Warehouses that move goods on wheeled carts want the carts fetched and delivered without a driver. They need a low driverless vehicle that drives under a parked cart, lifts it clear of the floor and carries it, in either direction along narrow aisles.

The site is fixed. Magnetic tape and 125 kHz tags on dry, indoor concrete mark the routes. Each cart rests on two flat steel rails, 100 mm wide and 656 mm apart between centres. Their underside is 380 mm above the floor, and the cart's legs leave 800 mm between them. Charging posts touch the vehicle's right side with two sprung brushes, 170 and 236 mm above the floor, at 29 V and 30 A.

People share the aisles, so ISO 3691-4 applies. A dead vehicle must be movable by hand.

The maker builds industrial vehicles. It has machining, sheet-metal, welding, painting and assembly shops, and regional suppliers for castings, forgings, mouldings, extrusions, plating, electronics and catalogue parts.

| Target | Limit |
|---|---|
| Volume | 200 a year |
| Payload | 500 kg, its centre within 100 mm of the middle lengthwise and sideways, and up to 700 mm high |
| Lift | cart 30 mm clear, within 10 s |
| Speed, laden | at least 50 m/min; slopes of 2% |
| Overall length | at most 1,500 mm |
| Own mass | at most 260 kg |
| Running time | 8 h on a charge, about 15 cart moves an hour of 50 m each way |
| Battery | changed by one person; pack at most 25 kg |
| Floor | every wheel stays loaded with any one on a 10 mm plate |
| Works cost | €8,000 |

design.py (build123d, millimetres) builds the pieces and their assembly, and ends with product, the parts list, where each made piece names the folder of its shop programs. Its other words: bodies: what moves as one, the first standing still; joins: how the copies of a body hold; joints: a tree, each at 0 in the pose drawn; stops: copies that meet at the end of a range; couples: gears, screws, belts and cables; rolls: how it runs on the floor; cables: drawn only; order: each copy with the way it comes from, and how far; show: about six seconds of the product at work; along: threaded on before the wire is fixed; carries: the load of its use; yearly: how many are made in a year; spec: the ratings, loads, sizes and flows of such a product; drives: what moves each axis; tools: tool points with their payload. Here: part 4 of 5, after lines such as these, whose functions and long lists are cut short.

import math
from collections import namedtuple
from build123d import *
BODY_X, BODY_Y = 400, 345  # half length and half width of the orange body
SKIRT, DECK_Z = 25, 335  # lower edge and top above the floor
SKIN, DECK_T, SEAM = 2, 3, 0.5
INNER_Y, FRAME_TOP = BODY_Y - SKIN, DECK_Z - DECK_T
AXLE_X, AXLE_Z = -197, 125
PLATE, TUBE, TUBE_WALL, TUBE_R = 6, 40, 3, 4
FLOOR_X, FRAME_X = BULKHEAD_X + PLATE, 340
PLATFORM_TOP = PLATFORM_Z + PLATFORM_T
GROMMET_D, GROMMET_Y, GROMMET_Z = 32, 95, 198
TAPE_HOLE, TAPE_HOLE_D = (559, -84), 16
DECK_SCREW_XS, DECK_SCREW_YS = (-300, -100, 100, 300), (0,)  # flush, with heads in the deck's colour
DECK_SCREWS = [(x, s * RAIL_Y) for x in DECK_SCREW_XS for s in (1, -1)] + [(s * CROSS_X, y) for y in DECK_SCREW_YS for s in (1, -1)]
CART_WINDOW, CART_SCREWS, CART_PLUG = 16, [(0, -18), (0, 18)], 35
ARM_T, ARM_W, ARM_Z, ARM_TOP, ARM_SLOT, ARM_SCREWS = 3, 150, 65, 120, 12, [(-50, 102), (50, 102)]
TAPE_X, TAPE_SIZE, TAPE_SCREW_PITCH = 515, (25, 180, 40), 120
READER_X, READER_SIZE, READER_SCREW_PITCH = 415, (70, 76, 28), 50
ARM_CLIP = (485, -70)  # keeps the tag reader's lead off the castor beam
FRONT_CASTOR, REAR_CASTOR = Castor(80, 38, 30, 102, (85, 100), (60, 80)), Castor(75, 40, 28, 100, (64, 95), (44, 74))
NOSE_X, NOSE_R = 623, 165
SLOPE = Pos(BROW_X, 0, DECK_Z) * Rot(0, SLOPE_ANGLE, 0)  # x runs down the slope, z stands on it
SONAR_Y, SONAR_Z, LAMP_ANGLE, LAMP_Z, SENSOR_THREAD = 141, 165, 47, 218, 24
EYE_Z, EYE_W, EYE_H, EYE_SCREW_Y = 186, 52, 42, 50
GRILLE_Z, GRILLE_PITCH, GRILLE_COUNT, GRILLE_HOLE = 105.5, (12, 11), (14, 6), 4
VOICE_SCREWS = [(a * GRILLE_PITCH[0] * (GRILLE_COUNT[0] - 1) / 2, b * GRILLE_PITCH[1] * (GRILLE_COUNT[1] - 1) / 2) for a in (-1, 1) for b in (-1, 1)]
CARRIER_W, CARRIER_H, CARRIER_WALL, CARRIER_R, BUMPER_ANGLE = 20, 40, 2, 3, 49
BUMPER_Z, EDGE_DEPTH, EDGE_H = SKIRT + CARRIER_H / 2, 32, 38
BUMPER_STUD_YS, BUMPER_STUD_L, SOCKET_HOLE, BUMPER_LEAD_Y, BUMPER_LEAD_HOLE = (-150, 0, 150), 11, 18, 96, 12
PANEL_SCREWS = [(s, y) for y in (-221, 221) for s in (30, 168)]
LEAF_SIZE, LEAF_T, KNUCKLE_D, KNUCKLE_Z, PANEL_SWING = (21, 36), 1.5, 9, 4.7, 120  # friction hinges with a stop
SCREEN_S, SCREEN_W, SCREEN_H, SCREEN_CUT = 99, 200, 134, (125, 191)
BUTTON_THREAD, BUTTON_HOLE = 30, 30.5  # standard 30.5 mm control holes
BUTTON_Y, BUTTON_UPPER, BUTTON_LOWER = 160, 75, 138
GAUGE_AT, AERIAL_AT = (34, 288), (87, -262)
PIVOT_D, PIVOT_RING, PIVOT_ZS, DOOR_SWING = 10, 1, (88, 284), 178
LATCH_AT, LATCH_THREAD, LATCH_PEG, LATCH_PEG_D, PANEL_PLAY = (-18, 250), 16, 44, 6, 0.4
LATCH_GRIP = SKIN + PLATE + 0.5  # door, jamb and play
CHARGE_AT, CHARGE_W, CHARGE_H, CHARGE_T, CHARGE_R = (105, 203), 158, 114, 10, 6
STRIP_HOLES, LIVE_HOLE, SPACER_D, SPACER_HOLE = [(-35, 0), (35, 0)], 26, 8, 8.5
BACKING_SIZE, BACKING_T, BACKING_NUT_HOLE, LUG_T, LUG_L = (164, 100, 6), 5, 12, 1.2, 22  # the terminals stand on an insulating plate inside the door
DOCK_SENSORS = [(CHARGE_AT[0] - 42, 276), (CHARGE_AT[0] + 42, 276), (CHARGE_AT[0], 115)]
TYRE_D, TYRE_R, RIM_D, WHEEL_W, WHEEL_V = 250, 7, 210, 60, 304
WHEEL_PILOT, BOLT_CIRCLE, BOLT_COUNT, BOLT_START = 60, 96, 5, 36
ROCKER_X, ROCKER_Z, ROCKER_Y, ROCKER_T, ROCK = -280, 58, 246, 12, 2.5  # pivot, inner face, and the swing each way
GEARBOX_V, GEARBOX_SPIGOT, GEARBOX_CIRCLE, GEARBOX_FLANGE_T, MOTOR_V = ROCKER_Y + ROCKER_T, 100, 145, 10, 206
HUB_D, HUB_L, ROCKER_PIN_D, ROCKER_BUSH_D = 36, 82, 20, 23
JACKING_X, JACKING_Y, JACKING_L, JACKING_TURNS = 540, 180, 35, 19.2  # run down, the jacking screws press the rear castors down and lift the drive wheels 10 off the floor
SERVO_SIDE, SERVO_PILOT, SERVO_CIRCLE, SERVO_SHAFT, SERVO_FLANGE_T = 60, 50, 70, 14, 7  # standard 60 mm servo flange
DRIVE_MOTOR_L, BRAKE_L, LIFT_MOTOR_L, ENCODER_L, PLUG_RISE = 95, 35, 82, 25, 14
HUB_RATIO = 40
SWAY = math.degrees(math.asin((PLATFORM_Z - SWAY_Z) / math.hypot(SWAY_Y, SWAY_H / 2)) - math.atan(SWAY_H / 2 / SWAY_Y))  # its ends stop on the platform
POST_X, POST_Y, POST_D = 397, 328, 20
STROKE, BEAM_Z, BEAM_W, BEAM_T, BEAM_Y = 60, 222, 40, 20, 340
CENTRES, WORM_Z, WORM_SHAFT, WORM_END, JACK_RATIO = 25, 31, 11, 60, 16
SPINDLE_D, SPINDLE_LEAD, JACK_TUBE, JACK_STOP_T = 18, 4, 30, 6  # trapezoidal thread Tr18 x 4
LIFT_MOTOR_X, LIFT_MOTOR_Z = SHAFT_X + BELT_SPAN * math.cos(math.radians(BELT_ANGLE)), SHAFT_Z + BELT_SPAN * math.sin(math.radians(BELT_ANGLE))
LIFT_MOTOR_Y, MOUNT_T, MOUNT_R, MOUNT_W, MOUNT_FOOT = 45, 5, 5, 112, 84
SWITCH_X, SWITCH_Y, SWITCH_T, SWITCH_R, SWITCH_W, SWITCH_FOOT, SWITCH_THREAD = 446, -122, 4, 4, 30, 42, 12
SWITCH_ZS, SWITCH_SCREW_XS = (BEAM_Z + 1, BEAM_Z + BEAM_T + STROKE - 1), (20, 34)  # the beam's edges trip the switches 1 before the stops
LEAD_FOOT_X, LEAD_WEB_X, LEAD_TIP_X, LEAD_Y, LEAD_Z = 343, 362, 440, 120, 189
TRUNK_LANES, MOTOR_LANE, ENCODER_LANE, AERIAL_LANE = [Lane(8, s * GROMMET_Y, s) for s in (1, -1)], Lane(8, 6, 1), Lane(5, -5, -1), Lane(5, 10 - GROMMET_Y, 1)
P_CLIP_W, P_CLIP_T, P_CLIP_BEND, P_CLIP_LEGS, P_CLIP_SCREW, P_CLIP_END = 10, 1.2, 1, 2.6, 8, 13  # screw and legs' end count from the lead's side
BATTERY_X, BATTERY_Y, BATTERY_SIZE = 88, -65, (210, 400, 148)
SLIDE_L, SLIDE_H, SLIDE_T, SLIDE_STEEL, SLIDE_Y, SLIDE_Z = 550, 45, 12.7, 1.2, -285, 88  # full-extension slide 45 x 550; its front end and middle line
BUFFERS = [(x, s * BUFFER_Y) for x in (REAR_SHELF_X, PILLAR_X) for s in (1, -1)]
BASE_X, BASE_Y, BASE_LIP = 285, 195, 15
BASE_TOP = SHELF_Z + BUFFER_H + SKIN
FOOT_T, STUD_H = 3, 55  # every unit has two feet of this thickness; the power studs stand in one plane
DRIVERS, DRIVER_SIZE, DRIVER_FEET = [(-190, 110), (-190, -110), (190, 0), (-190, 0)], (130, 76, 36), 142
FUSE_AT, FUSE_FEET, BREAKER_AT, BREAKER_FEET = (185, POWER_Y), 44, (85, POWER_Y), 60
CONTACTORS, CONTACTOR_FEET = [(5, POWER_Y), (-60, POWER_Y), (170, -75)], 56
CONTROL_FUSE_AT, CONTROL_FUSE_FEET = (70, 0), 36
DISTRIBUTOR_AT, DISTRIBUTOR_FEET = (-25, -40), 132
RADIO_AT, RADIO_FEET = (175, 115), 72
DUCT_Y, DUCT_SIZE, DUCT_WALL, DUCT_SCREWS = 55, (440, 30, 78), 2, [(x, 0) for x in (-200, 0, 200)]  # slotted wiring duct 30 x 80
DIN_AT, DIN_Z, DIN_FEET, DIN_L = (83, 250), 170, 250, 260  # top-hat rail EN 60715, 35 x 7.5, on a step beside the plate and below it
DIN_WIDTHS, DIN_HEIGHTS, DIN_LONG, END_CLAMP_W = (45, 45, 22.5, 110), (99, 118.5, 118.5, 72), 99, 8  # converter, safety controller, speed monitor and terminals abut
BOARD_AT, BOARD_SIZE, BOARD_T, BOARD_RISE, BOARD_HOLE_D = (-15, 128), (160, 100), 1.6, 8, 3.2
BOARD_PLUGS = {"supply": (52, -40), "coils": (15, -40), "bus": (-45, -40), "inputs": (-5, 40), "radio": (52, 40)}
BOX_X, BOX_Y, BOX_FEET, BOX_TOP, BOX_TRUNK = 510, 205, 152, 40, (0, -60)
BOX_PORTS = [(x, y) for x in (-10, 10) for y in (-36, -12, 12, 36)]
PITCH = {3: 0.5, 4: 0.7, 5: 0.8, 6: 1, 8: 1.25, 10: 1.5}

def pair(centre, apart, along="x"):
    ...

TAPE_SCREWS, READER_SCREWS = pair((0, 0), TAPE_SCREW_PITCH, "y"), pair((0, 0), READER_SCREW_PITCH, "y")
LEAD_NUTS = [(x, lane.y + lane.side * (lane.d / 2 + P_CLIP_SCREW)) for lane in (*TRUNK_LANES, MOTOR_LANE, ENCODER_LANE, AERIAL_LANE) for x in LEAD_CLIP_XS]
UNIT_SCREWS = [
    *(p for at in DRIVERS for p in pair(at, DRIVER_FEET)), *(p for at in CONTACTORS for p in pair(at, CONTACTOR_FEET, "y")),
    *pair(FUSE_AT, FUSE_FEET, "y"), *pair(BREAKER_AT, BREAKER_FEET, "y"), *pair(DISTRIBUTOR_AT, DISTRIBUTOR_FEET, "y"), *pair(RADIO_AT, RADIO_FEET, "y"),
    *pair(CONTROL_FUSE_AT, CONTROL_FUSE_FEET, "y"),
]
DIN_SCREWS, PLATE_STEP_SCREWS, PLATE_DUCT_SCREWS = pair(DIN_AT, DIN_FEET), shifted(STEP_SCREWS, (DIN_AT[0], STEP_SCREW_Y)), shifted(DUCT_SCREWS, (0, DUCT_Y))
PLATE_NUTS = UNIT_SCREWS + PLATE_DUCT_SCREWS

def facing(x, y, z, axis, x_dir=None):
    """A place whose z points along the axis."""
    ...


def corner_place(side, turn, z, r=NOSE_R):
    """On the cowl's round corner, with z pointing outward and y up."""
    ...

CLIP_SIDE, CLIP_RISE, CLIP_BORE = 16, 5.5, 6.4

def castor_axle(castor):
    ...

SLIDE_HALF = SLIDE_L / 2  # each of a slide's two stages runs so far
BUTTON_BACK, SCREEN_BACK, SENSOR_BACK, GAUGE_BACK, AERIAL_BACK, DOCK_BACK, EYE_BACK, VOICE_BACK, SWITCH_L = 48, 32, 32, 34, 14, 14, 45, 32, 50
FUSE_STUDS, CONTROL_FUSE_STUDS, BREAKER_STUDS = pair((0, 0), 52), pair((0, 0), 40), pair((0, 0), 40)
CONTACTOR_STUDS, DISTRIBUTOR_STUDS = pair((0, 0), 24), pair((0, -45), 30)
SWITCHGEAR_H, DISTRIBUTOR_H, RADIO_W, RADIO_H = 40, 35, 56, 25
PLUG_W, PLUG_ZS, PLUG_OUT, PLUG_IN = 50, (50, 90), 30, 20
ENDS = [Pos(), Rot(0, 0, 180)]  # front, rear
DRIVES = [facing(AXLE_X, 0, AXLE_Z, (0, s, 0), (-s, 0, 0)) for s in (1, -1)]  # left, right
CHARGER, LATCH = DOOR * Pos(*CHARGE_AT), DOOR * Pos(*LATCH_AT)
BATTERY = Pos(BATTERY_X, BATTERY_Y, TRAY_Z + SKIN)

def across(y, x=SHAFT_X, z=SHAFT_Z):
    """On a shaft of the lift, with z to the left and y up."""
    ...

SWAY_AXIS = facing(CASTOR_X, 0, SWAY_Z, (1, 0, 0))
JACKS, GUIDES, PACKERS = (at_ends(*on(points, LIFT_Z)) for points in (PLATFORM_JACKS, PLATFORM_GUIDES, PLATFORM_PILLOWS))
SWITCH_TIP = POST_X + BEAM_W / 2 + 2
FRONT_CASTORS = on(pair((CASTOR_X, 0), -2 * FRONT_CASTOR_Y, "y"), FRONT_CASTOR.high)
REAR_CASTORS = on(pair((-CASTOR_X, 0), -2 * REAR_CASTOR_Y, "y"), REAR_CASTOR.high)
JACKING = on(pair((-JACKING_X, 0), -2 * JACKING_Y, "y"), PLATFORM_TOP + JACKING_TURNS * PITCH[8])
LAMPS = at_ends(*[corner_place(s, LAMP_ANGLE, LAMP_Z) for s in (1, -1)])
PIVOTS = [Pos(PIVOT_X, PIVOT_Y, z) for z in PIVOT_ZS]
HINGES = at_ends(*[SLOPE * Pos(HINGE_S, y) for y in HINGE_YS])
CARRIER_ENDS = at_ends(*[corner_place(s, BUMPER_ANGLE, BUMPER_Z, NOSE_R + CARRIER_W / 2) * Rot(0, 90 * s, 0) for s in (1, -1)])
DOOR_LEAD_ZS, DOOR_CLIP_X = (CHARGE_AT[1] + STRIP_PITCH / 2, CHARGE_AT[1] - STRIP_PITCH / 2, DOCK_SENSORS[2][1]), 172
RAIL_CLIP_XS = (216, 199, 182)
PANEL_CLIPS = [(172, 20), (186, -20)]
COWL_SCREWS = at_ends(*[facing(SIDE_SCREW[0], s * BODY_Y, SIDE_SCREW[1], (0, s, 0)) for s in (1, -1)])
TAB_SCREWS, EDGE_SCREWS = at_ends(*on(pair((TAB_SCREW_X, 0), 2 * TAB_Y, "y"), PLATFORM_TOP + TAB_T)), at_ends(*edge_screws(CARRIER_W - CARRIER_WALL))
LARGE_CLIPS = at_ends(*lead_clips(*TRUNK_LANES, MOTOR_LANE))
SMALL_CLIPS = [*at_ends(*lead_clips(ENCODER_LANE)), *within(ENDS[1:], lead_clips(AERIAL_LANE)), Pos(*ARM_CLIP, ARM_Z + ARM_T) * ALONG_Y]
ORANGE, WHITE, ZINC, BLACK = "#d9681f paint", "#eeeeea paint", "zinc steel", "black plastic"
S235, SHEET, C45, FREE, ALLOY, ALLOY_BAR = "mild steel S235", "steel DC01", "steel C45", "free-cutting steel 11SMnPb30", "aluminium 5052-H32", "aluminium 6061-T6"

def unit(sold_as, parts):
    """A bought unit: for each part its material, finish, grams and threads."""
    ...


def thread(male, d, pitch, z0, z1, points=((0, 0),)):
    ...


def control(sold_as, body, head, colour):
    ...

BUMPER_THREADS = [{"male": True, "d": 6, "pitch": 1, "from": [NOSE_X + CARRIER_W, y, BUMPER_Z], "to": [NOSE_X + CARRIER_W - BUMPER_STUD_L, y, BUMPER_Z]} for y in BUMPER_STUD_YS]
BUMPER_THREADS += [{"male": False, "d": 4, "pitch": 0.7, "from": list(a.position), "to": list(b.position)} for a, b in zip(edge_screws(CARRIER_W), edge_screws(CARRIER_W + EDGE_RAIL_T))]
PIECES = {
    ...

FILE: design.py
    "Belt": {"bought": "timing belt HTD 5M, 15 wide, endless, 300 long", "material": "rubber", "finish": "black rubber", "grams": 15, "flexible": True},

    **unit("steel barrel hinge 10 x 40 for welding, with brass ring", {
        "Door hinge pin": (S235, "#a8842c paint", 14), "Door hinge ring": ("brass", "brass", 0.5), "Door hinge cap": (S235, "#a8842c paint", 9)}),
    **unit("torque hinge 36 x 42, 1.2 N m, stop at 120 degrees, stainless", {"Fixed leaf": ("stainless steel 304", WHITE, 21), "Moving leaf": ("stainless steel 304", WHITE, 13)}),
    **unit("flat lever cam latch with lock and quarter-turn detent", {
        "Latch case": ("zinc", "#3c3630 paint", 55, thread(True, LATCH_THREAD, 1, 0, 0.1 - LATCH_GRIP)), "Latch handle": ("zinc", "#6a6a62 paint", 30), "Latch cam": ("steel", ZINC, 20)}),
    **unit("safety edge 38 x 32, four-wire, trips at 30 N and 6 mm, curved to order, on a rail with three studs and four steel inserts", {
        "Safety edge": ("rubber EPDM", "#252a27 rubber", 520), "Safety edge rail": ("aluminium", "aluminium", 190, BUMPER_THREADS)}),
    **control("push button 30 mm, green, 1 NO, 24 V", "Start button", "Start button cap", "#14785a plastic"),
    **control("push button 30 mm, red, 1 NC, 24 V", "Halt button", "Halt button cap", "#8a1c34 plastic"),
    **control("selector switch 30 mm, 3 positions (off, run, and brakes free with spring return), 24 V", "Selector", "Selector knob", BLACK),
    **control("emergency stop button 30 mm, 50 mm head, twist release, 2 NC", "Stop button", "Stop button head", "#d83a3a plastic"),
    **unit("touch screen 7 inch, 24 V 6 W, RS-485", {"Touch screen": ("ABS", "#1e2020 plastic", 480), "Touch screen glass": ("glass", "#484c54 plastic", 60), "Touch screen clamp": ("steel", ZINC, 25)}),
    **unit("battery gauge 24 V", {"Battery gauge": ("ABS", BLACK, 50, thread(True, BUTTON_THREAD, 1.5, 0, -GAUGE_BACK))}),
    **unit("stub aerial 2.4 GHz", {"Aerial": ("ABS", "#c8a020 plastic", 20, thread(True, SWITCH_THREAD, 1, 0, -AERIAL_BACK))}),
    **unit("ultrasonic sensor M24, 24 V 0.5 W", {"Sonar": ("PBT", BLACK, 40, thread(True, SENSOR_THREAD, 1.5, 0, -SENSOR_BACK))}),
    **unit("amber LED turn lamp with smoked lens M24, 24 V 0.5 W", {"Turn lamp": ("PC", "#20140a plastic", 30, thread(True, SENSOR_THREAD, 1.5, 0, -SENSOR_BACK))}),
    **unit("infra-red obstacle sensor, 3 m, warning field, three stop fields chosen by two pairs of opposed inputs, two self-tested safety outputs, 24 V 2 W", {
        "Obstacle sensor": ("ABS", BLACK, 170, thread(False, 4, 0.7, 0, -8, pair((0, 0), 2 * EYE_SCREW_Y))), "Obstacle sensor lens": ("PC", "white plastic", 6)}),
    **unit("voice alarm unit, 24 V 2 W", {"Voice unit": ("ABS", BLACK, 260, thread(False, 3, 0.5, 0, -8, VOICE_SCREWS))}),
    **unit("infra-red docking sensor M12, 24 V 0.2 W", {"Dock sensor": ("PC", "#1a0808 plastic", 12, thread(True, SWITCH_THREAD, 1, 0, -DOCK_BACK))}),
    **unit("inductive proximity sensor M12, 4 mm, 24 V 0.2 W", {"Lift switch": ("brass", "nickel", 25, thread(True, SWITCH_THREAD, 1, 0, -SWITCH_L))}),
    **unit("photoelectric sensor, 24 V 0.5 W", {"Cart sensor": ("PBT", "#606878 plastic", 25, thread(False, 4, 0.7, -DECK_T, -DECK_T - 10, CART_SCREWS))}),
    **unit("magnetic tape guide sensor, 16 points, 24 V 1 W", {"Tape sensor": ("aluminium", "black paint", 250, thread(False, 4, 0.7, 0, -8, TAPE_SCREWS))}),
    **unit("RFID tag reader 125 kHz, 24 V 2 W", {"Tag reader": ("ABS", "grey plastic", 150, thread(False, 4, 0.7, 0, -8, READER_SCREWS))}),
    **unit("LiFePO4 battery pack 25.6 V 75 Ah with protection board, thermistor, keyed socket and two handles", {"Battery": ("steel", "#1f4e8c paint", 18500)}),
    **unit("keyed two-pole plug 120 A with pilot contacts and a 120 ohm bus terminator, held by its contact springs", {"Battery plug": ("PC", "red plastic", 120)}),
    **unit("servo driver 24 V, 25 A, 70 A peak, with safe torque off, quick-stop input, brake output, ready contact and separate logic supply", {"Servo driver": ("aluminium", "black paint", 420)}),
    **unit("DC contactor 100 A with mirror contact, coil 24 V 3 W", {"Contactor": ("PA6", "grey plastic", 190)}),
    **unit("bolt-down fuse 70 A in holder", {"Main fuse": ("PA6", BLACK, 110)}),
    **unit("bolt-down fuse 10 A in holder", {"Control fuse": ("PA6", BLACK, 60)}),
    **unit("DC circuit breaker and isolator 63 A", {"Main breaker": ("PA6", "#a02020 plastic", 150)}),
    **unit("power distributor 100 A with four resettable ways of 30 A and a minus bar", {"Distributor": ("PA6", BLACK, 260)}),
    **unit("wireless serial radio 2.4 GHz, 24 V 2 W", {"Radio": ("aluminium", "#2a5aa0 paint", 170)}),
    **unit("top-hat rail EN 60715 35 x 7.5, 260 long", {"Top-hat rail": ("steel", ZINC, 88)}),
    **unit("isolated DC converter 24 V 3.8 A with input fuse and remote off, rail clip", {"Converter": ("PC", "#3c64b4 plastic", 300)}),
    **unit("safety controller 24 V 3 W, 20 inputs and 8 safe outputs of 2 A, rail clip", {"Safety controller": ("PC", "yellow plastic", 240)}),
    **unit("safe speed and direction monitor for two encoders, 24 V 2 W, rail clip", {"Speed monitor": ("PC", "yellow plastic", 120)}),
    **unit("four-level terminal block, 124 ways, rail clip", {"Terminal block": ("PA6", "light grey plastic", 420)}),
    **unit("end clamp for top-hat rail", {"End clamp": ("PA6", "light grey plastic", 12)}),
    **unit("junction box, 8 x M12 sockets of 12 pins, wired to order on to a 21-core trunk", {"Junction box": ("PBT", "yellow plastic", 170)}),
}


# ---------------------------------------------------------------- bodies, joints and joins

SIDES, END_NAMES, CORNERS = ("left", "right"), ("front", "rear"), ("front left", "front right", "rear right", "rear left")
BULKHEADS = ["Front bulkhead-1", "Rear bulkhead-1"]


def some(k, *kinds):
    """The k-th set of copies of these kinds; (name, n) if a set has n of them."""
    kinds = [(kind, 1) if isinstance(kind, str) else kind for kind in kinds]
    return [f"{name}-{k * n + i + 1}" for name, n in kinds for i in range(n)]


def joined(how, a, b, count, per=1):
    """Each copy of a, per of them in a row, is joined to a copy of b."""
    return [[f"{a}-{i + 1}", f"{b}-{i // per + 1}", how] for i in range(count)]


def point(place, x=0, y=0, z=0):
    return [round(v, 2) for v in (place * Pos(x, y, z)).position]


def heading(place, x=0, y=0, z=1):
    return [round(v, 4) for v in (place * Pos(x, y, z)).position - place.position]


def hinge(name, base, place, **more):
    return {"name": name, "type": "hinge", "on": base, "moves": name, "at": point(place), "axis": heading(place), **more}


BODIES, JOINTS, COUPLES, STOPS_AT, DRIVEN, ROLLING = {"frame": []}, [], [], [], [], []

BODIES["castor beam"] = some(0, "Castor beam", ("Front castor plate", 2), ("Front castor screw", 8)) + some(2, ("Rocker bush", 2))
JOINTS += [hinge("castor beam", "frame", SWAY_AXIS, range=[-SWAY, SWAY], holds_by="load")]
STOPS_AT += [{"joint": "castor beam", "at": at, "between": ["Castor beam-1", "Platform-1"]} for at in (-SWAY, SWAY)]

for k, side in enumerate(SIDES):
    rocker, wheel, rotor, screw = f"{side} rocker", f"{side} wheel", f"{side} rotor", f"{side} jacking screw"
    axle, pivot = (facing(x, point(DRIVES[k], z=v)[1], z, (0, 1, 0)) for x, v, z in ((AXLE_X, WHEEL_V, AXLE_Z), (ROCKER_X, GEARBOX_V - HUB_L / 2, ROCKER_Z)))
    BODIES[rocker] = some(k, "Rocker plate", "Rocker hub", "Castor perch", ("Rocker bush", 2), "Rear castor plate", ("Rear castor screw", 4), "Gearbox case", ("Hub bearing outer", 2), "Hub seal",
                          ("Gearbox screw", 6), "Drive motor", "Drive brake", "Drive encoder", ("Drive motor screw", 4))
    BODIES[wheel] = some(k, "Gearbox output", ("Hub bearing inner", 2), "Wheel centre", "Tyre", ("Wheel bolt", BOLT_COUNT))
    BODIES[rotor], BODIES[screw] = some(k, "Drive rotor", "Gearbox input"), some(k, "Jacking screw")
    JOINTS += [hinge(rocker, "frame", pivot, range=[-ROCK, ROCK], holds_by="load"), hinge(wheel, rocker, axle), hinge(rotor, rocker, axle),
               hinge(screw, "frame", JACKING[k], type="screw", pitch=PITCH[8], range=[-360 * JACKING_TURNS, 0], after={rocker: -ROCK})]
    COUPLES += [{"follows": rotor, "drive": wheel, "ratio": HUB_RATIO, "between": some(k, "Gearbox input", "Gearbox output"), "unit": True}]
    STOPS_AT += [{"joint": rocker, "at": at, "between": [f"Rocker plate-{k + 1}", stop]} for at, stop in ((ROCK, "Platform-2"), (-ROCK, BULKHEADS[1]))]
    # 1.27 N m x 40 x 0.9; 3000 rpm / 40 is 59 m/min
    DRIVEN += [{"joint": wheel, "by": some(k, "Drive motor", "Drive rotor"), "rated": 46, "peak": 130, "speed": 450, "brake": True}]
    ROLLING += [[wheel, f"Tyre-{k + 1}"]]
    for end, base, castor, place in (("Front", "castor beam", FRONT_CASTOR, FRONT_CASTORS[k]), ("Rear", rocker, REAR_CASTOR, REAR_CASTORS[k])):
        swivel, roller = f"{end.lower()} {side} swivel", f"{end.lower()} {side} castor"
        BODIES[swivel], BODIES[roller] = some(k, f"{end} castor fork"), some(k, f"{end} castor wheel")
        JOINTS += [hinge(swivel, base, place), hinge(roller, swivel, place * castor_axle(castor))]
        ROLLING += [[roller, *BODIES[roller]]]

for k, end in enumerate(END_NAMES):
    lift, worms, rotor, nuts = f"{end} lift", f"{end} worms", f"{end} lift rotor", [f"{corner} nut" for corner in CORNERS[2 * k:2 * k + 2]]
    BODIES[lift] = some(k, "Lift beam", ("Spindle washer", 4), ("Spindle screw", 4), *[(n, 2) for n in ("Jack spindle", "Guide shaft", "Guide shaft screw", "Post", "Post screw", "Pad", "Pad screw")])
    BODIES[worms] = some(k, "Cross shaft", ("Jack worm", 2), ("Coupling", 2), ("Pillow block ring", 2), ("Pillow block grub", 2), "Shaft key", "Shaft pulley", "Shaft pulley screw")
    BODIES[rotor] = some(k, "Lift rotor", "Motor pulley", "Motor pulley screw")
    JOINTS += [{"name": lift, "type": "slide", "on": "frame", "moves": lift, "at": point(ENDS[k], POST_X, 0, BEAM_Z), "axis": [0, 0, 1], "range": [0, STROKE]},
               hinge(worms, "frame", ENDS[k] * across(0)), hinge(rotor, "frame", ENDS[k] * across(0, LIFT_MOTOR_X, LIFT_MOTOR_Z))]
    for i, name in enumerate(nuts, 2 * k):
        BODIES[name] = some(i, "Jack wheel")
        JOINTS += [hinge(name, "frame", JACKS[i])]
        COUPLES += [{"follows": name, "drive": lift, "ratio": -360 / SPINDLE_LEAD, "between": some(i, "Jack wheel", "Jack spindle"), "unit": True}]
    COUPLES += [{"follows": worms, "drive": nuts[0], "ratio": -JACK_RATIO, "between": some(2 * k, "Jack worm", "Jack wheel"), "unit": True},
                {"follows": rotor, "drive": worms, "between": some(k, "Motor pulley", "Shaft pulley"), "belt": f"Belt-{k + 1}"}]
    STOPS_AT += [{"joint": lift, "at": 0, "between": [f"Lift beam-{k + 1}", f"Guide housing-{2 * k + 1}"]}, {"joint": lift, "at": STROKE, "between": some(2 * k, "Jack spindle", "Jack case")}]
    # 0.64 N m x 32 / 24 x 0.95 for the belt, against 0.2 N m a kilonewton at the jacks' worms; 2560 rpm x 24 / 32 / 16 x 4 mm
    DRIVEN += [{"joint": lift, "by": some(k, "Lift motor", "Lift rotor"), "rated": 4000, "peak": 8000, "speed": 8}]

PANEL_BUTTONS = (some(0, ("Legend plate", 4), ("Button nut", 4)), some(2, ("Legend plate", 2), ("Button nut", 2)))
PANEL_OWN = (some(0, "Control plate", "Selector", "Selector knob", "Halt button", "Halt button cap", "Touch screen", "Touch screen glass", ("Touch screen clamp", 2), ("Panel clip", 2)),
             ["Tail plate-1", "Panel clip-3"])
UNDONE = 6 * 360  # turns a panel screw out of its ledge
for k, end in enumerate(END_NAMES):
    panel, screws = f"{end} panel", [f"{end} panel screw {i + 1}" for i in range(4)]
    BODIES[panel] = PANEL_OWN[k] + PANEL_BUTTONS[k] + some(k, "Start button", "Start button cap", "Stop button", "Stop button head", ("Moving leaf", 2)) + some(2 * k + 1, ("Hinge screw", 4), ("Hinge nut", 4))
    for i, (screw, at) in enumerate(zip(screws, PANEL_SCREWS)):
        BODIES[screw] = some(4 * k + i, "Panel screw")
        JOINTS += [hinge(screw, "frame", ENDS[k] * SLOPE * Pos(*at), type="screw", pitch=PITCH[4], range=[0, UNDONE], comes_out=True)]
    JOINTS += [hinge(panel, "frame", HINGES[2 * k] * facing(0, 0, KNUCKLE_Z, (0, 1, 0)), range=[0, PANEL_SWING], after=dict.fromkeys(screws, UNDONE), holds_by=some(2 * k, "Fixed leaf", "Moving leaf"))]
    STOPS_AT += [{"joint": panel, "at": PANEL_SWING, "between": some(2 * k, "Moving leaf", "Fixed leaf")}]

BODIES["door"] = some(0, "Door", ("Door rib", 2), ("Door hinge cap", 2), "Latch case", "Latch nut", "Charge block", ("Charge strip", 2), "Backing plate", ("Strip spacer", 4), ("Strip washer", 6),
                      ("Cable lug", 2), ("Strip screw", 4), ("Charge block screw", 2), ("Door nut", 2), ("Dock sensor", 3), ("Dock sensor nut", 3), ("Label plate", 3), ("Door clip", 3))
BODIES["latch"] = some(0, "Latch handle", "Latch cam")
JOINTS += [hinge("door", "frame", PIVOTS[0], range=[0, DOOR_SWING], after={"latch": -90}, holds_by="hand"),
           hinge("latch", "door", LATCH, range=[-90, 0], holds_by=some(0, "Latch case", "Latch handle"))]

# With its plug pulled, the pack runs out through the door until both its handles are clear of the body
DOOR_OPEN = {"latch": -90, "door": DOOR_SWING}
BODIES["battery slides"], BODIES["battery plug"] = some(0, ("Slide middle", 2)), some(0, "Battery plug")
BODIES["battery tray"] = some(0, "Battery tray", ("Slide inner", 2), ("Tray screw", 6), ("Tray nut", 4), "Battery", ("Battery screw", 4))
for name, base, fixed, moving, first in (("battery slides", "frame", "Slide outer", "Slide middle", {}), ("battery tray", "battery slides", "Slide middle", "Slide inner", {"battery slides": SLIDE_HALF})):
    JOINTS += [{"name": name, "type": "slide", "on": base, "moves": name, "at": [BATTERY_X, SLIDE_Y + SLIDE_HALF, SLIDE_Z], "axis": [0, -1, 0], "range": [0, SLIDE_HALF],
                "after": {**DOOR_OPEN, "battery plug": PLUG_IN + PLUG_OUT, **first}, "holds_by": some(0, fixed, moving)}]
    STOPS_AT += [{"joint": name, "at": at, "between": some(0, moving, fixed)} for at in (0, SLIDE_HALF)]
JOINTS += [{"name": "battery plug", "type": "slide", "on": "battery tray", "moves": "battery plug", "at": point(BATTERY, 0, -BATTERY_SIZE[1] / 2, sum(PLUG_ZS) / 2), "axis": [0, -1, 0],
            "range": [0, PLUG_IN + PLUG_OUT], "after": DOOR_OPEN, "comes_out": True}]

STEP_NUTS, ARM_NUT_NAME = len(PLATE_STEP_SCREWS + DIN_SCREWS), f"Clip nut-{2 * len(LEAD_NUTS) + 1}"
HOUSINGS, SKINS = some(0, "Left wheel housing", "Right wheel housing"), some(0, "Left skin", "Right skin")
JOINS = [
    # MIG fillets and stitches on the frame and the rockers
    *[[name, "Floor plate-1", "weld"] for name in BULKHEADS + HOUSINGS + some(0, "Wheel wall", ("Pillar", 2), ("Runner", 2), ("Rocker lug", 2))],
    *joined("weld", "Pillar", "Front shelf tube", 2, 2), *joined("weld", "Door jamb", "Wheel wall", 1), *joined("weld", "Top rail", "Pillar", 2), *joined("weld", "Rocker lug", "Rear bulkhead", 4, 4),
    *[[rail, other, "weld"] for rail in some(0, ("Top rail", 2)) for other in some(0, ("Cross rail", 2), "Wheel wall")],
    *[[name, bulkhead, "weld"] for k, bulkhead in enumerate(BULKHEADS) for name in some(k, "Cross rail", "Platform", ("Cheek", 2), ("Gusset", 2))],
    *joined("weld", "Cheek", "Platform", 4, 2), *joined("weld", "Gusset", "Platform", 4, 2), *joined("weld", "Beam lug", "Platform", 2, 2), *joined("weld", "Skin packer", "Cheek", 4),
    *[[housing, other, "weld"] for housing, skin in zip(HOUSINGS, SKINS) for other in (skin, BULKHEADS[1], "Wheel wall-1", "Rear shelf tube-1")],
    *[[skin, other, "weld"] for k, skin in enumerate(SKINS) for other in (*some(k, "Top rail", "Pillar", "Skin packer"), f"Skin packer-{4 - k}", *BULKHEADS, *some(0, "Floor plate", "Wheel wall", ("Platform", 2)))],
    ["Right skin-1", "Door jamb-1", "weld"], *joined("weld", "Rocker hub", "Rocker plate", 2), *joined("weld", "Castor perch", "Rocker plate", 2),
    # TIG on the cowls and the door's hinges; the cowls' top seams are ground flush
    ["Nose top-1", "Cowl wall-1", "weld"], ["Tail top-1", "Cowl wall-2", "weld"], *joined("weld", "Cowl tab", "Cowl wall", 4, 2), *joined("weld", "Bumper carrier", "Cowl wall", 2),
    *[[ledge, top, "weld"] for k, top in enumerate(some(0, "Nose top", "Tail top")) for ledge in some(k, ("Panel ledge", 2), "Panel sill")],
    *joined("weld", "Panel sill", "Cowl wall", 2), *joined("weld", "Carrier cap", "Bumper carrier", 4, 2), *joined("weld", "Door rib", "Door", 2, 2),
    *joined("weld", "Door hinge pin", "Right skin", 2, 2), *joined("weld", "Door hinge cap", "Door", 2, 2),
    *joined("glue", "Label plate", "Door", 3, 3), *joined("glue", "Door clip", "Backing plate", 2, 2), ["Door clip-3", "Door-1", "glue"],
    *[[clip, "Top rail-2", "glue"] for clip in some(0, ("Rail clip", 3))],
    *joined("glue", "Panel clip", "Control plate", 2, 2), ["Panel clip-3", "Tail plate-1", "glue"], *joined("overmould", "Tyre", "Wheel centre", 2),
    *[[f"Deck nut-{i + 1}", rail, "crimp"] for i, rail in enumerate(some(0, ("Top rail", 2)) * len(DECK_SCREW_XS) + some(0, ("Cross rail", 2)))],
    *[[f"Frame nut-{i + 1}", tube, "crimp"] for i, tube in enumerate(some(0, "Rear shelf tube") * 2 + some(0, "Front shelf tube") * 2)],
    *[[name, sheet, "press"] for k, sheet in enumerate(some(0, "Nose top", "Control plate", "Tail top", "Tail plate")) for name in some(k, ("Hinge nut", 4))],
    *joined("press", "Rocker bush", "Rocker hub", 4, 2), *[[name, "Castor beam-1", "press"] for name in some(2, ("Rocker bush", 2))], *joined("press", "Guide bush", "Guide housing", 8, 2),
    *joined("press", "Clip nut", "Lead tray", 2 * len(LEAD_NUTS), len(LEAD_NUTS)), [ARM_NUT_NAME, "Sensor arm-1", "press"], ["Duct lid-1", "Wiring duct-1", "snap"],
    *joined("clamp", "Coupling", "Jack worm", 4), *joined("clamp", "Coupling", "Cross shaft", 4, 2),
    *[[name, bulkhead, "press"] for k, bulkhead in enumerate(BULKHEADS) for name in some(k, ("Bulkhead grommet", 3))],
    *joined("press", "Platform grommet", "Platform", 2), *joined("press", "Bumper grommet", "Bumper carrier", 2), *joined("press", "Step nut", "Rail step", STEP_NUTS, STEP_NUTS),
    *joined("press", "Door nut", "Door", 2, 2), *joined("press", "Tray nut", "Battery tray", 4, 4), *joined("press", "Plate nut", "Electrical plate", len(PLATE_NUTS), len(PLATE_NUTS)),
    *joined("press", "Standoff", "Electrical plate", 4, 4), *[[name, "Top-hat rail-1", "clamp"] for name in some(0, "Converter", "Safety controller", "Speed monitor", "Terminal block", ("End clamp", 2))],
]


# ---------------------------------------------------------------- order of assembly

UP, DOWN, LEFT, RIGHT, AHEAD, AFT = [0, 0, 1], [0, 0, -1], [0, 1, 0], [0, -1, 0], [1, 0, 0], [-1, 0, 0]


def put(names, way=None, travel=60, **more):
    return {"put": names, **({"from": way, "travel": travel} if way else {}), **more}


def aside(name, steps, way, travel):
    return [{"group": name, "steps": steps}, put([f"@{name}"], way, travel)]


def back(way):
    return [-v for v in way]


def frame_steps():
    steps = [put(["Floor plate-1"])]
    lugs = [put(some(0, ("Beam lug", 2)), DOWN, 20), put(some(0, ("Rocker lug", 4)), AHEAD, 20)]
    for k, end in enumerate(ENDS):  # each end is welded and machined by itself; its tenons then place it on the floor plate
        parts = [put([BULKHEADS[k]]), put(some(k, "Platform"), heading(end, 1, 0, 0)), put(some(k, ("Gusset", 2), ("Cheek", 2)), DOWN, 130), put(some(k, ("Skin packer", 2)), DOWN, 25), lugs[k]]
        steps += aside(f"{END_NAMES[k]} end", parts, UP, 60)
    steps += [put(some(0, "Wheel wall", ("Pillar", 2), ("Runner", 2)), UP), put(HOUSINGS, UP, 270), put(some(0, "Front shelf tube", "Rear shelf tube", "Door jamb"), UP, 280),
              put(some(0, ("Cross rail", 2)), UP), put(some(0, ("Top rail", 2)), UP)]
    return steps + [put(["Left skin-1"], LEFT), put(["Right skin-1"], RIGHT), put(some(0, ("Door hinge pin", 2), ("Door hinge ring", 2)), RIGHT),
                    put(some(0, ("Deck nut", len(DECK_SCREWS)), ("Frame nut", 4)), UP, 20), put(some(0, ("Rail clip", 3)), LEFT, 10)]


def rocker_steps(k):
    out = (LEFT, RIGHT)[k]
    rocker = [put(some(k, "Rocker plate")), put(some(k, "Rocker hub", "Castor perch"), back(out), 20), put(some(2 * k, "Rocker bush"), out, 25), put(some(2 * k + 1, "Rocker bush"), back(out), 25),
              put(some(k, "Rear castor plate", "Rear castor fork", "Rear castor wheel"), DOWN, 40), put(some(k, ("Rear castor screw", 4)), DOWN, 18)]
    return [*aside(f"{SIDES[k]} rocker", rocker, DOWN, 200), put(some(k, "Rocker pin"), back(out), 110),
            put(some(k, "Pin keeper"), path=[[-6, 0, 0], [0, -40 * out[1], 0], [120, 0, 0], [0, 0, 320]]), put(some(k, ("Keeper screw", 2)), back(out), 20), put(some(k, "Jacking screw"), UP, 15)]


def castor_steps():
    beam = [put(["Castor beam-1"]), put(["Rocker bush-5"], AHEAD, 25), put(["Rocker bush-6"], AFT, 25)]
    return [*aside("castor beam", beam, LEFT, 620), put(["Rocker pin-3"], AHEAD, 115), put(["Pin keeper-3"], DOWN, 15), put(some(2, ("Keeper screw", 2)), AHEAD, 20),
            put(some(0, ("Front castor plate", 2), ("Front castor fork", 2), ("Front castor wheel", 2)), DOWN, 20), put(some(0, ("Front castor screw", 8)), DOWN, 22)]


def clip_steps(large, small):
    """These P-clips, by their numbers, and their screws."""
    return [put([f"Large clip-{n}" for n in large] + [f"Small clip-{n}" for n in small], UP, 15),
            put([f"Clip screw-{n}" for n in (*large, *(len(LARGE_CLIPS) + n for n in small))], UP, 15)]

def drive_steps(k):
    out = (LEFT, RIGHT)[k]
    gearmotor = [put(some(k, "Gearbox case", "Gearbox output", "Gearbox input", ("Hub bearing outer", 2), ("Hub bearing inner", 2), "Hub seal")),
                 put(some(k, "Drive motor", "Drive rotor", "Drive brake", "Drive encoder"), back(out)), put(some(k, ("Drive motor screw", 4)), back(out), 20)]
    wheel = [put(some(k, "Wheel centre")), put(some(k, "Tyre"), in_place="moulded")]
    return [*aside(f"{SIDES[k]} gearmotor", gearmotor, out, 300), put(some(k, ("Gearbox screw", 6)), out), *aside(f"{SIDES[k]} wheel", wheel, out, 90), put(some(k, ("Wheel bolt", BOLT_COUNT)), out)]


def lift_steps(k):
    end, out, left, steps = END_NAMES[k], heading(ENDS[k], 1, 0, 0), heading(ENDS[k], 0, 1, 0), []
    for i in (2 * k, 2 * k + 1):
        steps += aside(f"guide {i + 1}", [put(some(i, "Guide housing")), put(some(2 * i, "Guide bush"), DOWN, 30), put(some(2 * i + 1, "Guide bush"), UP, 30)], UP, 20)
    jacks = [put(some(k, "Cross shaft")), put(some(k, "Shaft key"), UP, 10), put(some(k, "Shaft pulley"), left, 180), put(some(k, "Shaft pulley screw"), UP, 15),
             put(some(k, "Belt"), in_place="threaded")]
    for i, way in ((2 * k, left), (2 * k + 1, back(left))):
        jacks += [put(some(i, "Pillow block", "Pillow block ring"), way, 145), put(some(i, "Pillow block grub"), UP, 15), put(some(i, "Coupling"), way, 20),
                  put(some(i, "Jack case", "Jack wheel", "Jack worm", "Jack spindle"), way, 20)]
    motor = [put(some(k, "Motor bracket")), put(some(k, "Lift motor", "Lift rotor", "Lift encoder"), back(left), 40), put(some(k, ("Lift motor screw", 4)), back(left), 20),
             put(some(k, "Motor pulley"), left, 30), put(some(k, "Motor pulley screw"), UP, 15)]
    beam = [put(some(k, "Lift beam")), put(some(k, ("Guide shaft", 2)), DOWN, 20), put(some(k, ("Guide shaft screw", 2)), UP, 40), put(some(k, ("Post", 2)), UP, 20),
            put(some(k, ("Post screw", 2)), DOWN, 40)]
    switches = [put(some(k, "Switch bracket")), put(some(k, ("Lift switch", 2)), out, 40),
                *[put([f"Lift switch nut-{4 * k + n}" for n in ns], way, 40) for ns, way in (((1, 3), back(out)), ((2, 4), out))]]
    tray = [put(some(k, "Lead tray")), put(some(k, ("Clip nut", len(LEAD_NUTS))), DOWN, 10)]
    return steps + [
        put(some(k, ("Guide housing screw", 6), ("Bearing packer", 2)), UP, 20), *aside(f"{end} jacks", jacks, UP, 220), put(some(k, ("Jack screw", 8)), DOWN, 30),
        put(some(k, ("Pillow block screw", 4)), UP, 30), *aside(f"{end} lift motor", motor, back(left), 40), put(some(k, ("Motor bracket screw", 4)), UP, 20),
        *aside(f"{end} lead tray", tray, UP, 210), put(some(k, ("Lead tray screw", 2)), UP, 15), *clip_steps(range(6 * k + 1, 6 * k + 7), ((1, 2), (3, 4, 5, 6))[k]),
        *aside(f"{end} beam", beam, UP, 170), put(some(k, ("Spindle washer", 4)), UP, 10), put(some(k, ("Spindle screw", 4)), UP, 35),
        *aside(f"{end} switches", switches, out, 40), put(some(k, ("Switch bracket screw", 2)), UP, 15),
        put(some(k, ("Junction box", 2)), UP), put(some(k, ("Junction box screw", 4)), UP, 15)]


def sensor_steps(k):
    reader = [put([ARM_NUT_NAME], DOWN, 10), put(["Tag reader-1"], DOWN, 15), put(some(0, ("Tag reader screw", 2)), UP, 15), *clip_steps([], [len(SMALL_CLIPS)])]
    arm = [put(some(k, "Sensor arm")), put(some(k, "Tape sensor"), DOWN, 15), put(some(k, ("Tape sensor screw", 2)), UP, 15), *reader * (k == 0)]
    return [*aside(f"{END_NAMES[k]} sensor arm", arm, DOWN, 110), put(some(k, ("Sensor arm screw", 2)), path=[point(ENDS[k], 15), [0, 0, -20], point(ENDS[k], 260)])]


def battery_steps():
    steps = []
    for k, inward in enumerate((AFT, AHEAD)):
        steps += [put(some(k, "Slide outer", "Slide middle", "Slide inner"), inward, 30), put(some(k, ("Slide shim", 3)), UP, 30), put(some(k, ("Slide screw", 3)), inward, 25)]
    return steps + [*aside("tray", [put(["Battery tray-1"]), put(some(0, ("Tray nut", 4)), DOWN, 15)], UP, 280), put(some(0, ("Tray screw", 3)), AFT, 15), put(some(1, ("Tray screw", 3)), AHEAD, 15),
                    put(["Battery-1"], RIGHT, 540), put(some(0, ("Battery screw", 4)), UP, 15)]


def electrical_steps():
    step = [put(["Rail step-1"]), put(some(0, ("Step nut", STEP_NUTS)), DOWN, 15), put(["Top-hat rail-1"], UP), put(some(0, ("Top-hat screw", 2)), UP, 15),
            put(["Terminal block-1"], AFT, 255), put(["Speed monitor-1"], AFT, 145), put(["Safety controller-1"], AFT, 120), put(["Converter-1"], AFT, 75), put(["End clamp-1"], AFT, 30), put(["End clamp-2"], AHEAD, 30)]
    plate = [put(["Electrical plate-1"]), put(some(0, ("Standoff", 4), ("Plate nut", len(PLATE_NUTS))), DOWN, 15), *aside("rail step", step, DOWN, 70), put(some(0, ("Step screw", 3)), UP, 15),
             put(some(0, ("Servo driver", 4), ("Contactor", 3), "Main fuse", "Control fuse", "Main breaker", "Distributor", "Radio", "Controller board", "Wiring duct"), UP),
             put(some(0, ("Unit screw", len(UNIT_SCREWS)), ("Board screw", 4), ("Duct screw", len(DUCT_SCREWS))), UP, 15)]
    return [put(some(0, ("Rubber mount", len(BUFFERS))), UP, 30), *aside("electrical plate", plate, UP, 180), put(some(0, ("Mount screw", len(BUFFERS))), UP, 15)]


def door_steps():
    door = [put(["Door-1"]), put(some(0, ("Door hinge cap", 2)), RIGHT, 15), put(some(0, ("Door rib", 2)), LEFT, 10), put(some(0, ("Door nut", 2)), LEFT, 10),
            put(["Charge block-1"], RIGHT, 20), put(some(0, ("Charge block screw", 2), ("Charge strip", 2)), RIGHT, 15), put(["Backing plate-1"], LEFT, 20),
            put(some(0, ("Strip spacer", 4), ("Door clip", 3)), LEFT, 15), put(some(0, ("Strip washer", 4)), LEFT, 10), put(some(2, ("Strip washer", 2)) + some(0, ("Cable lug", 2)), LEFT, 10),
            put(some(0, ("Strip screw", 4)), LEFT, 25),
            put(some(0, ("Dock sensor", 3), ("Label plate", 3)), RIGHT, 20), put(some(0, "Latch case", "Latch handle"), RIGHT, 20),
            put(some(0, ("Dock sensor nut", 3), "Latch nut"), LEFT, 20), put(["Latch cam-1"], path=[[0, 60, 0], [0, 0, 120]])]
    return [{"group": "door", "steps": door[:-1]}, put(["@door"], UP, 20, turn={"at": point(PIVOTS[0]), "axis": UP, "angle": 90}), door[-1]]


def cowl_steps(k):
    end, out, off = END_NAMES[k], heading(ENDS[k], 1, 0, 0), heading(ENDS[k] * SLOPE)
    top = [put([("Nose top-1", "Tail top-1")[k]]), put(some(k, ("Panel ledge", 2), "Panel sill") + some(2 * k, ("Hinge nut", 4)), back(off), 20)]
    cowl = [put(some(k, "Cowl wall")), put(some(k, ("Cowl tab", 2)), back(out), 20), put(some(k, "Bumper carrier"), out), *[put(some(i, "Carrier cap"), heading(CARRIER_ENDS[i]), 10) for i in (2 * k, 2 * k + 1)],
            *aside(f"{end} cowl top", top, UP, 120),
            put(some(k, "Bumper grommet"), back(out), 30), put(some(k, "Safety edge", "Safety edge rail"), out), put(some(k, ("Bumper nut", 3)), back(out), 30),
            *[put(some(i, "Edge screw"), heading(EDGE_SCREWS[i]), 35) for i in range(4 * k, 4 * k + 4)],
            put(some(k, ("Sonar", 2)), out, 40), put(some(k, ("Sonar nut", 2)), back(out), 40)]
    for i in (2 * k, 2 * k + 1):
        cowl += [put(some(i, "Turn lamp"), heading(LAMPS[i]), 40), put(some(i, "Lamp nut"), back(heading(LAMPS[i])), 40)]
    cowl += [put(some(k, "Obstacle sensor", "Obstacle sensor lens"), back(out), 20), put(some(k, "Voice unit"), back(out), 20), put(some(k, ("Obstacle sensor screw", 2), ("Voice unit screw", 4)), out, 15),
             put([("Battery gauge-1", "Aerial-1")[k]], off, 40), put([("Gauge nut-1", "Aerial nut-1")[k]], back(off), 40)]
    count, first = ((4, 0), (2, 2))[k]
    plate = [put([("Control plate-1", "Tail plate-1")[k]]), put(some(2 * k + 1, ("Hinge nut", 4)) + [n for n in PANEL_OWN[k] if n.startswith("Panel clip")], back(off), 10),
             put(some(first, ("Legend plate", count)), off, 10), put(some(k, "Start button", "Start button cap"), off), put(some(k, "Stop button", "Stop button head"), off)]
    if k == 0:
        plate += [put(some(0, "Selector", "Selector knob"), off), put(some(0, "Halt button", "Halt button cap"), off), put(some(0, "Touch screen", "Touch screen glass"), off, 40),
                  put(some(0, ("Touch screen clamp", 2)), back(off), 40)]
    plate += [put(some(first, ("Button nut", count)), back(off), 50)]
    return [*aside(f"{end} cowl", cowl, out, 240), put(some(k, ("Tab washer", 2)), UP, 10), put(some(k, ("Tab screw", 2)), UP, 15), put(some(k, ("Cowl shim", 2)), DOWN, 25),
            *[put(some(i, kind), heading(COWL_SCREWS[i]), 20) for i in (2 * k, 2 * k + 1) for kind in ("Cowl washer", "Cowl screw")],
            *aside(f"{end} control plate", plate, off, 70), put(some(k, ("Fixed leaf", 2), ("Moving leaf", 2)), off, 10), put(some(k, ("Panel screw", 4), ("Hinge screw", 8)), off, 15)]


ORDER = [
    *frame_steps(), *[put(some(k, ("Bulkhead grommet", 3)), heading(end, 1, 0, 0), 20) for k, end in enumerate(ENDS)], put(some(0, ("Platform grommet", 2)), UP, 20),
    *lift_steps(0), *lift_steps(1), *rocker_steps(0), *rocker_steps(1), *drive_steps(0), *drive_steps(1), *sensor_steps(0), *sensor_steps(1), *castor_steps(),
    *battery_steps(), *electrical_steps(), *door_steps(), *cowl_steps(0), *cowl_steps(1), put(["Duct lid-1"], UP, 20),
    *aside("deck", [put(["Deck-1"]), put(["Cart sensor-1"], DOWN, 10), put(some(0, ("Cart sensor screw", 2)), UP, 15)], UP, 40),
    put(some(0, ("Deck screw", len(DECK_SCREWS)), ("Pad", 4)), UP, 15), put(some(0, ("Pad screw", 4)), UP, 25),
    # Every lead is dead until here: the pack is plugged in last, with the breaker off and the door held out of the way
    put(["Battery plug-1"], RIGHT, 120, aside=dict.fromkeys(BODIES["door"] + BODIES["latch"], [0, -200, 0])),
]


# ---------------------------------------------------------------- cables

def way(body, r, *corners, place=Pos()):
    """Points and directions along straight runs that are joined by bends of radius r."""
    corners = [Vector(p) for p in corners]
    runs = [(b - a).normalized() for a, b in zip(corners, corners[1:])]
    marks = [(corners[0], runs[0])]
    for p, u, v in zip(corners[1:], runs, runs[1:]):
        half = math.radians(u.get_angle(v)) / 2
        marks += [(p - u * r * math.tan(half), u), (p + (v - u).normalized() * r * (1 / math.cos(half) - 1), (u + v).normalized()), (p + v * r * math.tan(half), v)]
    marks += [(corners[-1], runs[-1])]
    return [[body, point(place, *p), heading(place, *u)] for i, (p, u) in enumerate(marks) if i == 0 or (p - marks[i - 1][0]).length > 0.2]


def cable(d, colour, *ways):
    return {"d": d, "finish": f"{colour} rubber", "through": [mark for w in ways for mark in w]}


def hop(d, colour, a, b, level, *via):
    """From one terminal up to a level, across, and down on to the next."""
    return cable(d, colour, way("frame", 3.25 * d, a, *[(*p[:2], level) for p in (a, *via, b)], b))


def top(at, height, offset=(0, 0)):
    return (at[0] + offset[0], at[1] + offset[1], BASE_TOP + height)


def studs(at, offsets):
    return [top(at, STUD_H, offset) for offset in offsets]


def din(k, x, y):
    """A terminal on top of the converter (0), the safety controller (1), the speed monitor (2) or the terminal block (3)."""
    return (x, y, DIN_Z + DIN_HEIGHTS[k])


def duct(*slots, lane=0):
    """Straight across the duct by one slot, or in by one and out by another."""
    return [(x, DUCT_Y + lane) for x in slots]


def board_plug(name):
    return top(BOARD_AT, BOARD_RISE + BOARD_T, BOARD_PLUGS[name])


def driver(k, x, y):
    return top(DRIVERS[k], DRIVER_SIZE[2], (x, y))


def pack_lead(d, colour, z, x, to, level, *via):
    """Out of the plug's side, and up beside the pack's handle."""
    start, foot = (point(BATTERY, u, -(BATTERY_SIZE[1] + PLUG_OUT) / 2, z) for u in (PLUG_W / 2, x))
    return cable(d, colour, way("frame", 3.25 * d, start, foot, *[(*p[:2], level) for p in (foot, *via, to)], to))


FUSE_OUT, FUSE_IN = studs(FUSE_AT, FUSE_STUDS)
CONTROL_IN, CONTROL_OUT = studs(CONTROL_FUSE_AT, CONTROL_FUSE_STUDS)
BREAKER_OUT, BREAKER_IN = studs(BREAKER_AT, BREAKER_STUDS)
(K1_OUT, K1_IN), (K2_OUT, K2_IN), (K3_OUT, K3_IN) = (studs(at, CONTACTOR_STUDS) for at in CONTACTORS)
PLUS_BAR, MINUS_BAR = studs(DISTRIBUTOR_AT, DISTRIBUTOR_STUDS)
COILS = [top(at, SWITCHGEAR_H, (0, 15)) for at in CONTACTORS]
OUTLETS = [top(DISTRIBUTOR_AT, DISTRIBUTOR_H, p) for p in ((-18, 25), (-18, -20), (18, -12), (-18, 3))]
AERIAL_RUN, DRIVER_RUN, MONITOR_RUNS, TRUNK_RUNS = 253, 258, (262, 269), (278, 287)  # levels over the electrical plate
LOW_RUN, SUPPLY_RUN, SAFETY_RUN, LINK_RUN, MIDDLE_RUN, HIGH_RUN = 294, 301, 308, 313, 320, 327
DROP_X, LEAD_R, TRUNK_LANE, MONITOR_SLOT = BASE_X + 13, 16, -8, 70


def power_cables():
    links = [(FUSE_OUT, BREAKER_IN), (BREAKER_OUT, K1_IN), (K1_OUT, K2_IN), (K2_OUT, PLUS_BAR), (K1_IN, CONTROL_IN), (K3_OUT, BREAKER_OUT)]
    return [
        pack_lead(6.2, "red", 70, 80, FUSE_IN, LINK_RUN), pack_lead(6.2, "black", 60, 88, MINUS_BAR, MIDDLE_RUN), *[hop(6.2, "red", a, b, LINK_RUN) for a, b in links],
        hop(8, "dark grey", OUTLETS[0], driver(0, 55, 25), SUPPLY_RUN, *duct(-110, lane=-35), *duct(-110, lane=35)),
        *[hop(8, "dark grey", OUTLETS[k], driver(k, 48 if DRIVERS[k][0] < 0 else -48, -25), SUPPLY_RUN) for k in (1, 2, 3)],
        hop(3, "red", CONTROL_OUT, din(0, 10, 210), SUPPLY_RUN + 1, *duct(90, 10)), hop(3, "black", top(DISTRIBUTOR_AT, DISTRIBUTOR_H, (15, 10)), din(0, -10, 210), SUPPLY_RUN),
        hop(5, "grey", din(0, -5, 290), din(3, 95, 290), LOW_RUN),
    ]


def safety_cables():
    chain = [(driver(0, -40, -25), driver(3, -40, 25)), (driver(3, -40, -25), driver(1, -40, 25))]
    return [
        hop(8, "yellow", din(1, 30, 275), din(3, 120, 275), MIDDLE_RUN), hop(3, "yellow", din(1, 45, 255), din(2, 73, 255), SUPPLY_RUN),
        hop(4, "yellow", din(1, 50, 210), COILS[0], SAFETY_RUN, *duct(50)), hop(4, "yellow", top(CONTACTORS[0], SWITCHGEAR_H, (-12, 15)), COILS[1], LOW_RUN),
        hop(6, "yellow", din(1, 30, 210), driver(0, 40, -15), SAFETY_RUN, *duct(30, -150, lane=-5)), *[hop(6, "yellow", a, b, SUPPLY_RUN) for a, b in chain],
        hop(6, "yellow", din(1, 56, 230), driver(2, -48, 0), SAFETY_RUN, *duct(110, lane=30), *duct(110, lane=-30)),
    ]


def signal_cables():
    bus = [(board_plug("bus"), driver(0, 55, 0)), (driver(0, -55, -25), driver(3, -55, 25)), (driver(3, -55, -25), driver(1, -55, 25))]
    slack = [(CART_PLUG, 0), (270, 0), (270, 110), (130, 110), (130, 200), (160, 270)]  # lets the deck be lifted 600 before it is unplugged
    return [
        *[hop(4.5, "violet", a, b, LOW_RUN) for a, b in bus], hop(4.5, "violet", driver(1, 58, 5), driver(2, -60, 20), LOW_RUN, *duct(-110, 130, lane=2)),
        hop(4.5, "violet", driver(2, -40, 20), din(3, 150, 235), SUPPLY_RUN), pack_lead(3, "violet", 80, 72, din(3, 188, 228), SUPPLY_RUN, (200, -75), *duct(190)),
        hop(4, "yellow", din(3, 170, 235), COILS[2], SUPPLY_RUN),
        *[hop(d, "grey", board_plug(name), din(3, 95, y), level) for name, d, y, level in (("supply", 4, 228, LOW_RUN), ("coils", 5, 242, LOW_RUN), ("inputs", 6, 262, MIDDLE_RUN))],
        hop(4, "grey", board_plug("radio"), top(RADIO_AT, RADIO_H, (-40, 15)), SUPPLY_RUN),
        cable(3.5, "grey", way("frame", LEAD_R, *[(*p, DECK_Z - DECK_T - 8) for p in slack], din(3, *slack[-1]))),
    ]


def drive_cables(k):
    """The leads of a motor, its brake and its encoder's two channels. Each hangs in a bow between the rocker and the electrical plate."""
    s, (x, y), rise, brake_v = (1, -1)[k], DRIVERS[k], AXLE_Z + (SERVO_SIDE + PLUG_RISE) / 2, MOTOR_V - DRIVE_MOTOR_L - BRAKE_L / 2
    encoder_v = brake_v - (BRAKE_L + ENCODER_L) / 2

    def bow(v, lane):
        return way(f"{SIDES[k]} rocker", 26, (AXLE_X - 9, s * v, rise), (AXLE_X - 22, s * v, rise), (12 - BASE_X, lane, rise), (-BASE_X, lane, rise))

    leads = ((8, "orange", MOTOR_V - 25, y + s * 28), (4, "yellow", brake_v, y + s * 12), (5, "green", encoder_v + 5, y - s * 2))
    across_rear = [(LEAD_R + 1 - BASE_X, s * DUCT_Y), (LEAD_R + 1 - BASE_X, DUCT_Y)] * k
    monitor = [(-BASE_X, s * DUCT_Y), *across_rear, *duct(MONITOR_SLOT), (MONITOR_SLOT, DIN_AT[1] - DIN_LONG / 2)]
    return [*[cable(d, colour, bow(v, lane), way("frame", 0, (-BASE_X, lane, DRIVER_RUN), (x - DRIVER_SIZE[0] / 2, lane, DRIVER_RUN))) for d, colour, v, lane in leads],
            cable(5, "green", bow(encoder_v - 5, s * DUCT_Y), way("frame", LEAD_R, *[(*p, MONITOR_RUNS[k]) for p in monitor]))]


def over_tray(lane):
    """Through the bulkhead's grommet and both clips of a lane."""
    z = LEAD_Z + P_CLIP_T + lane.d / 2
    return [(DROP_X, lane.y, GROMMET_Z), (FRAME_X, lane.y, GROMMET_Z), (LEAD_WEB_X, lane.y, z), (LEAD_TIP_X + 8, lane.y, z)]


def end_cables(k):
    """From the electrical plate through the bulkhead to a lift motor and to the two junction boxes of a cowl."""
    end, at, over = ENDS[k], abs(DRIVERS[2 + k][0]) + DRIVER_SIZE[0] / 2, PLATFORM_TOP + BOX_TOP + 42
    plug_x, plug_z = LIFT_MOTOR_X - 9, LIFT_MOTOR_Z + (SERVO_SIDE + PLUG_RISE) / 2
    motor = [cable(lane.d, colour, way("frame", 3.25 * lane.d, (at, lane.y, DRIVER_RUN), (DROP_X, lane.y, DRIVER_RUN), *over_tray(lane), (plug_x - 14, to, plug_z), (plug_x, to, plug_z), place=end))
             for lane, colour, to in ((MOTOR_LANE, "orange", LIFT_MOTOR_Y - 25), (ENCODER_LANE, "green", LIFT_MOTOR_Y - LIFT_MOTOR_L - ENCODER_L / 2))]
    trunks = []
    for lane, slot, level in zip(TRUNK_LANES, ((150, 170), (110, 90))[k], TRUNK_RUNS[::-1]):
        port, start = (BOX_X, lane.side * (BOX_Y + BOX_TRUNK[1])), din(3, slot, 215)
        inside = [start[:2], *duct(slot, (1, -1)[k] * (at + 7), lane=TRUNK_LANE)]
        beyond = [(DROP_X, lane.y, level), *over_tray(lane), (*port, over), (*port, PLATFORM_TOP + BOX_TOP)]
        trunks += [cable(lane.d, "dark grey", way("frame", 26, start, *[(*p, level) for p in inside], *[point(end, *p) for p in beyond]))]
    return motor + trunks


def cowl_leads(k):
    def lead(side, port, over, *corners, d=4):
        x, y = BOX_X + BOX_PORTS[port][0], side * (BOX_Y + BOX_PORTS[port][1])
        return cable(d, "black", way("frame", 3.5 * d, *corners, (x, y, over), (x, y, PLATFORM_TOP + BOX_TOP), place=ENDS[k]))

    def behind(at, depth, straight=14):
        return [point(SLOPE, *at, -depth - more) for more in (0, straight)]

    switch_x, eye_x, voice_x, (hole_x, hole_y), reader_z = SWITCH_TIP + SWITCH_L, NOSE_X - 38, NOSE_X - 22, TAPE_HOLE, ARM_Z - READER_SIZE[2] / 2
    leads = [*[lead(s, 4, 202, (NOSE_X - SENSOR_BACK, s * SONAR_Y, SONAR_Z), (568, s * SONAR_Y, SONAR_Z), (556, s * 155, 202)) for s in (1, -1)],
             *[lead(s, 7, LAMP_Z, point(corner_place(s, LAMP_ANGLE, LAMP_Z), z=-SENSOR_BACK)) for s in (1, -1)],
             lead(1, 5, 202, (eye_x, 35, 202), (eye_x, 193, 202)), lead(-1, 5, 202, (voice_x, -70, GRILLE_Z + 34), (voice_x, -70, 202), (eye_x, -193, 202)),
             lead(1, 6, 192, (NOSE_X + CARRIER_W, BUMPER_LEAD_Y, BUMPER_Z), (voice_x, BUMPER_LEAD_Y, BUMPER_Z), (voice_x, BUMPER_LEAD_Y, 192), (570, 217, 192)),
             lead(-1, 3, 205, (switch_x, SWITCH_Y, SWITCH_ZS[0]), (484, SWITCH_Y, SWITCH_ZS[0]), (484, -215, 218)),
             lead(-1, 0, 196, (switch_x, SWITCH_Y, SWITCH_ZS[1]), (484, SWITCH_Y, SWITCH_ZS[1]), (484, SWITCH_Y, 262), (496, -155, 230)),
             lead(-1, 6, 192, (TAPE_X + TAPE_SIZE[0] / 2, hole_y - 2.7, reader_z), (hole_x, hole_y - 2.7, reader_z), (hole_x, hole_y - 2.7, 192), (570, -217, 192))]
    if k == 0:  # the tag reader's lead passes under the castor beam
        (clip_x, clip_y), arm_z = ARM_CLIP, ARM_Z + ARM_T + P_CLIP_T + ENCODER_LANE.d / 2
        leads += [lead(1, 3, 215, *behind(GAUGE_AT, GAUGE_BACK)),
                  lead(-1, 2, 212, (READER_X, -READER_SIZE[1] / 2, reader_z), (READER_X, hole_y - 4, reader_z), (440, hole_y - 4, arm_z), (clip_x - 15, clip_y, arm_z), (clip_x + 30, clip_y, arm_z),
                       (hole_x, hole_y + 2.3, arm_z), (hole_x, hole_y + 2.3, 212), (530, -180, 212), d=ENCODER_LANE.d)]
    else:  # the aerial's lead runs beside a trunk and along the duct to the radio's side
        cowl = [*behind(AERIAL_AT, AERIAL_BACK, 24), (515, -110, 240), (475, AERIAL_LANE.y, 205), *over_tray(AERIAL_LANE)[::-1], (DROP_X, AERIAL_LANE.y, AERIAL_RUN)]
        bay = [*duct(LEAD_R - BASE_X, 190), (190, RADIO_AT[1] - RADIO_W / 2)]
        leads += [cable(AERIAL_LANE.d, "black", way("frame", LEAD_R, *[point(ENDS[1], *p) for p in cowl], *[(*p, AERIAL_RUN) for p in bay]))]
    return leads


def panel_cables(k):
    """A harness on each side, at the rear on one side only, runs through a clip beside the hinges, then hangs slack across to the far junction box."""
    panel, place, deep, run = f"{END_NAMES[k]} panel", ENDS[k] * SLOPE, -36, -SKIN - CLIP_RISE
    cables = []
    for s, (lane, clip_y) in zip((1, -1)[:2 - k], PANEL_CLIPS):
        y, x, port_y = s * BUTTON_Y, BOX_X + BOX_PORTS[1][0], -s * (BOX_Y + BOX_PORTS[1][1])
        cables += [cable(4, "black", way(panel, 0, (BUTTON_UPPER + 14, y, deep), (BUTTON_LOWER - 14, y, deep), place=place)),
                   cable(6, "black", way(panel, 20, (BUTTON_LOWER + 14, y, deep), (lane, y, deep), (lane, s * 120, deep), (lane, s * 70, run), (lane, clip_y - s * CLIP_SIDE / 2, run), place=place),
                         way("frame", 20, (545, port_y, 222), (x, port_y, 222), (x, port_y, PLATFORM_TOP + BOX_TOP), place=ENDS[k]))]
    if k == 0:
        cables += [cable(4, "black", way(panel, 0, (BUTTON_UPPER, (SCREEN_CUT[1] - 1.5) / 2, -24), (BUTTON_UPPER, BUTTON_Y - 14, -24), place=place))]
    return cables


def door_cables():
    """Each runs through a clip on the door, and rises in a slack S beside the hinges to a clip on the top rail."""
    run, live, back_y, x = CLIP_RISE - INNER_Y, CLIP_RISE + BACKING_T - INNER_Y, DOCK_BACK - BODY_Y, CHARGE_AT[0] + STRIP_HOLES[1][0] + LUG_L
    upper, lower, lowest = DOOR_LEAD_ZS
    sensors = [(u, back_y, z) for u, z in DOCK_SENSORS]

    def inward(k, r, to, level, *via):
        at, y = RAIL_CLIP_XS[k], TUBE + CLIP_RISE - INNER_Y
        return way("frame", r, (at, y + 4, 282), (at, y, 288), (at, y, level), *via, (*to[:2], via[-1][2] if via else level), to)

    return [
        cable(6.2, "red", way("door", 20, (x, live, upper), (212, live, upper), (212, live, 140), (212, live + 16, 136)), inward(0, 20, K3_IN, HIGH_RUN)),
        cable(6.2, "black", way("door", 20, (x, live, lower), (203, live, lower), (203, live, 130), (203, live + 16, 126)), inward(1, 20, MINUS_BAR, HIGH_RUN)),
        *[cable(3, "grey", way("door", 10, a, (a[0], -318, a[2]), (b[0], -318, b[2]), b)) for a, b in zip(sensors, sensors[1:])],
        cable(3, "grey", way("door", 10, sensors[2], (sensors[2][0], -320, lowest), (125, -320, lowest), (155, run, lowest), (192, run, lowest), (192, run + 14, lowest - 3)),
              inward(2, 11, din(3, 188, 250), MIDDLE_RUN, (200, -100, MIDDLE_RUN), (210, DUCT_Y - 50, SAFETY_RUN), (210, DUCT_Y + 50, SAFETY_RUN))),
    ]
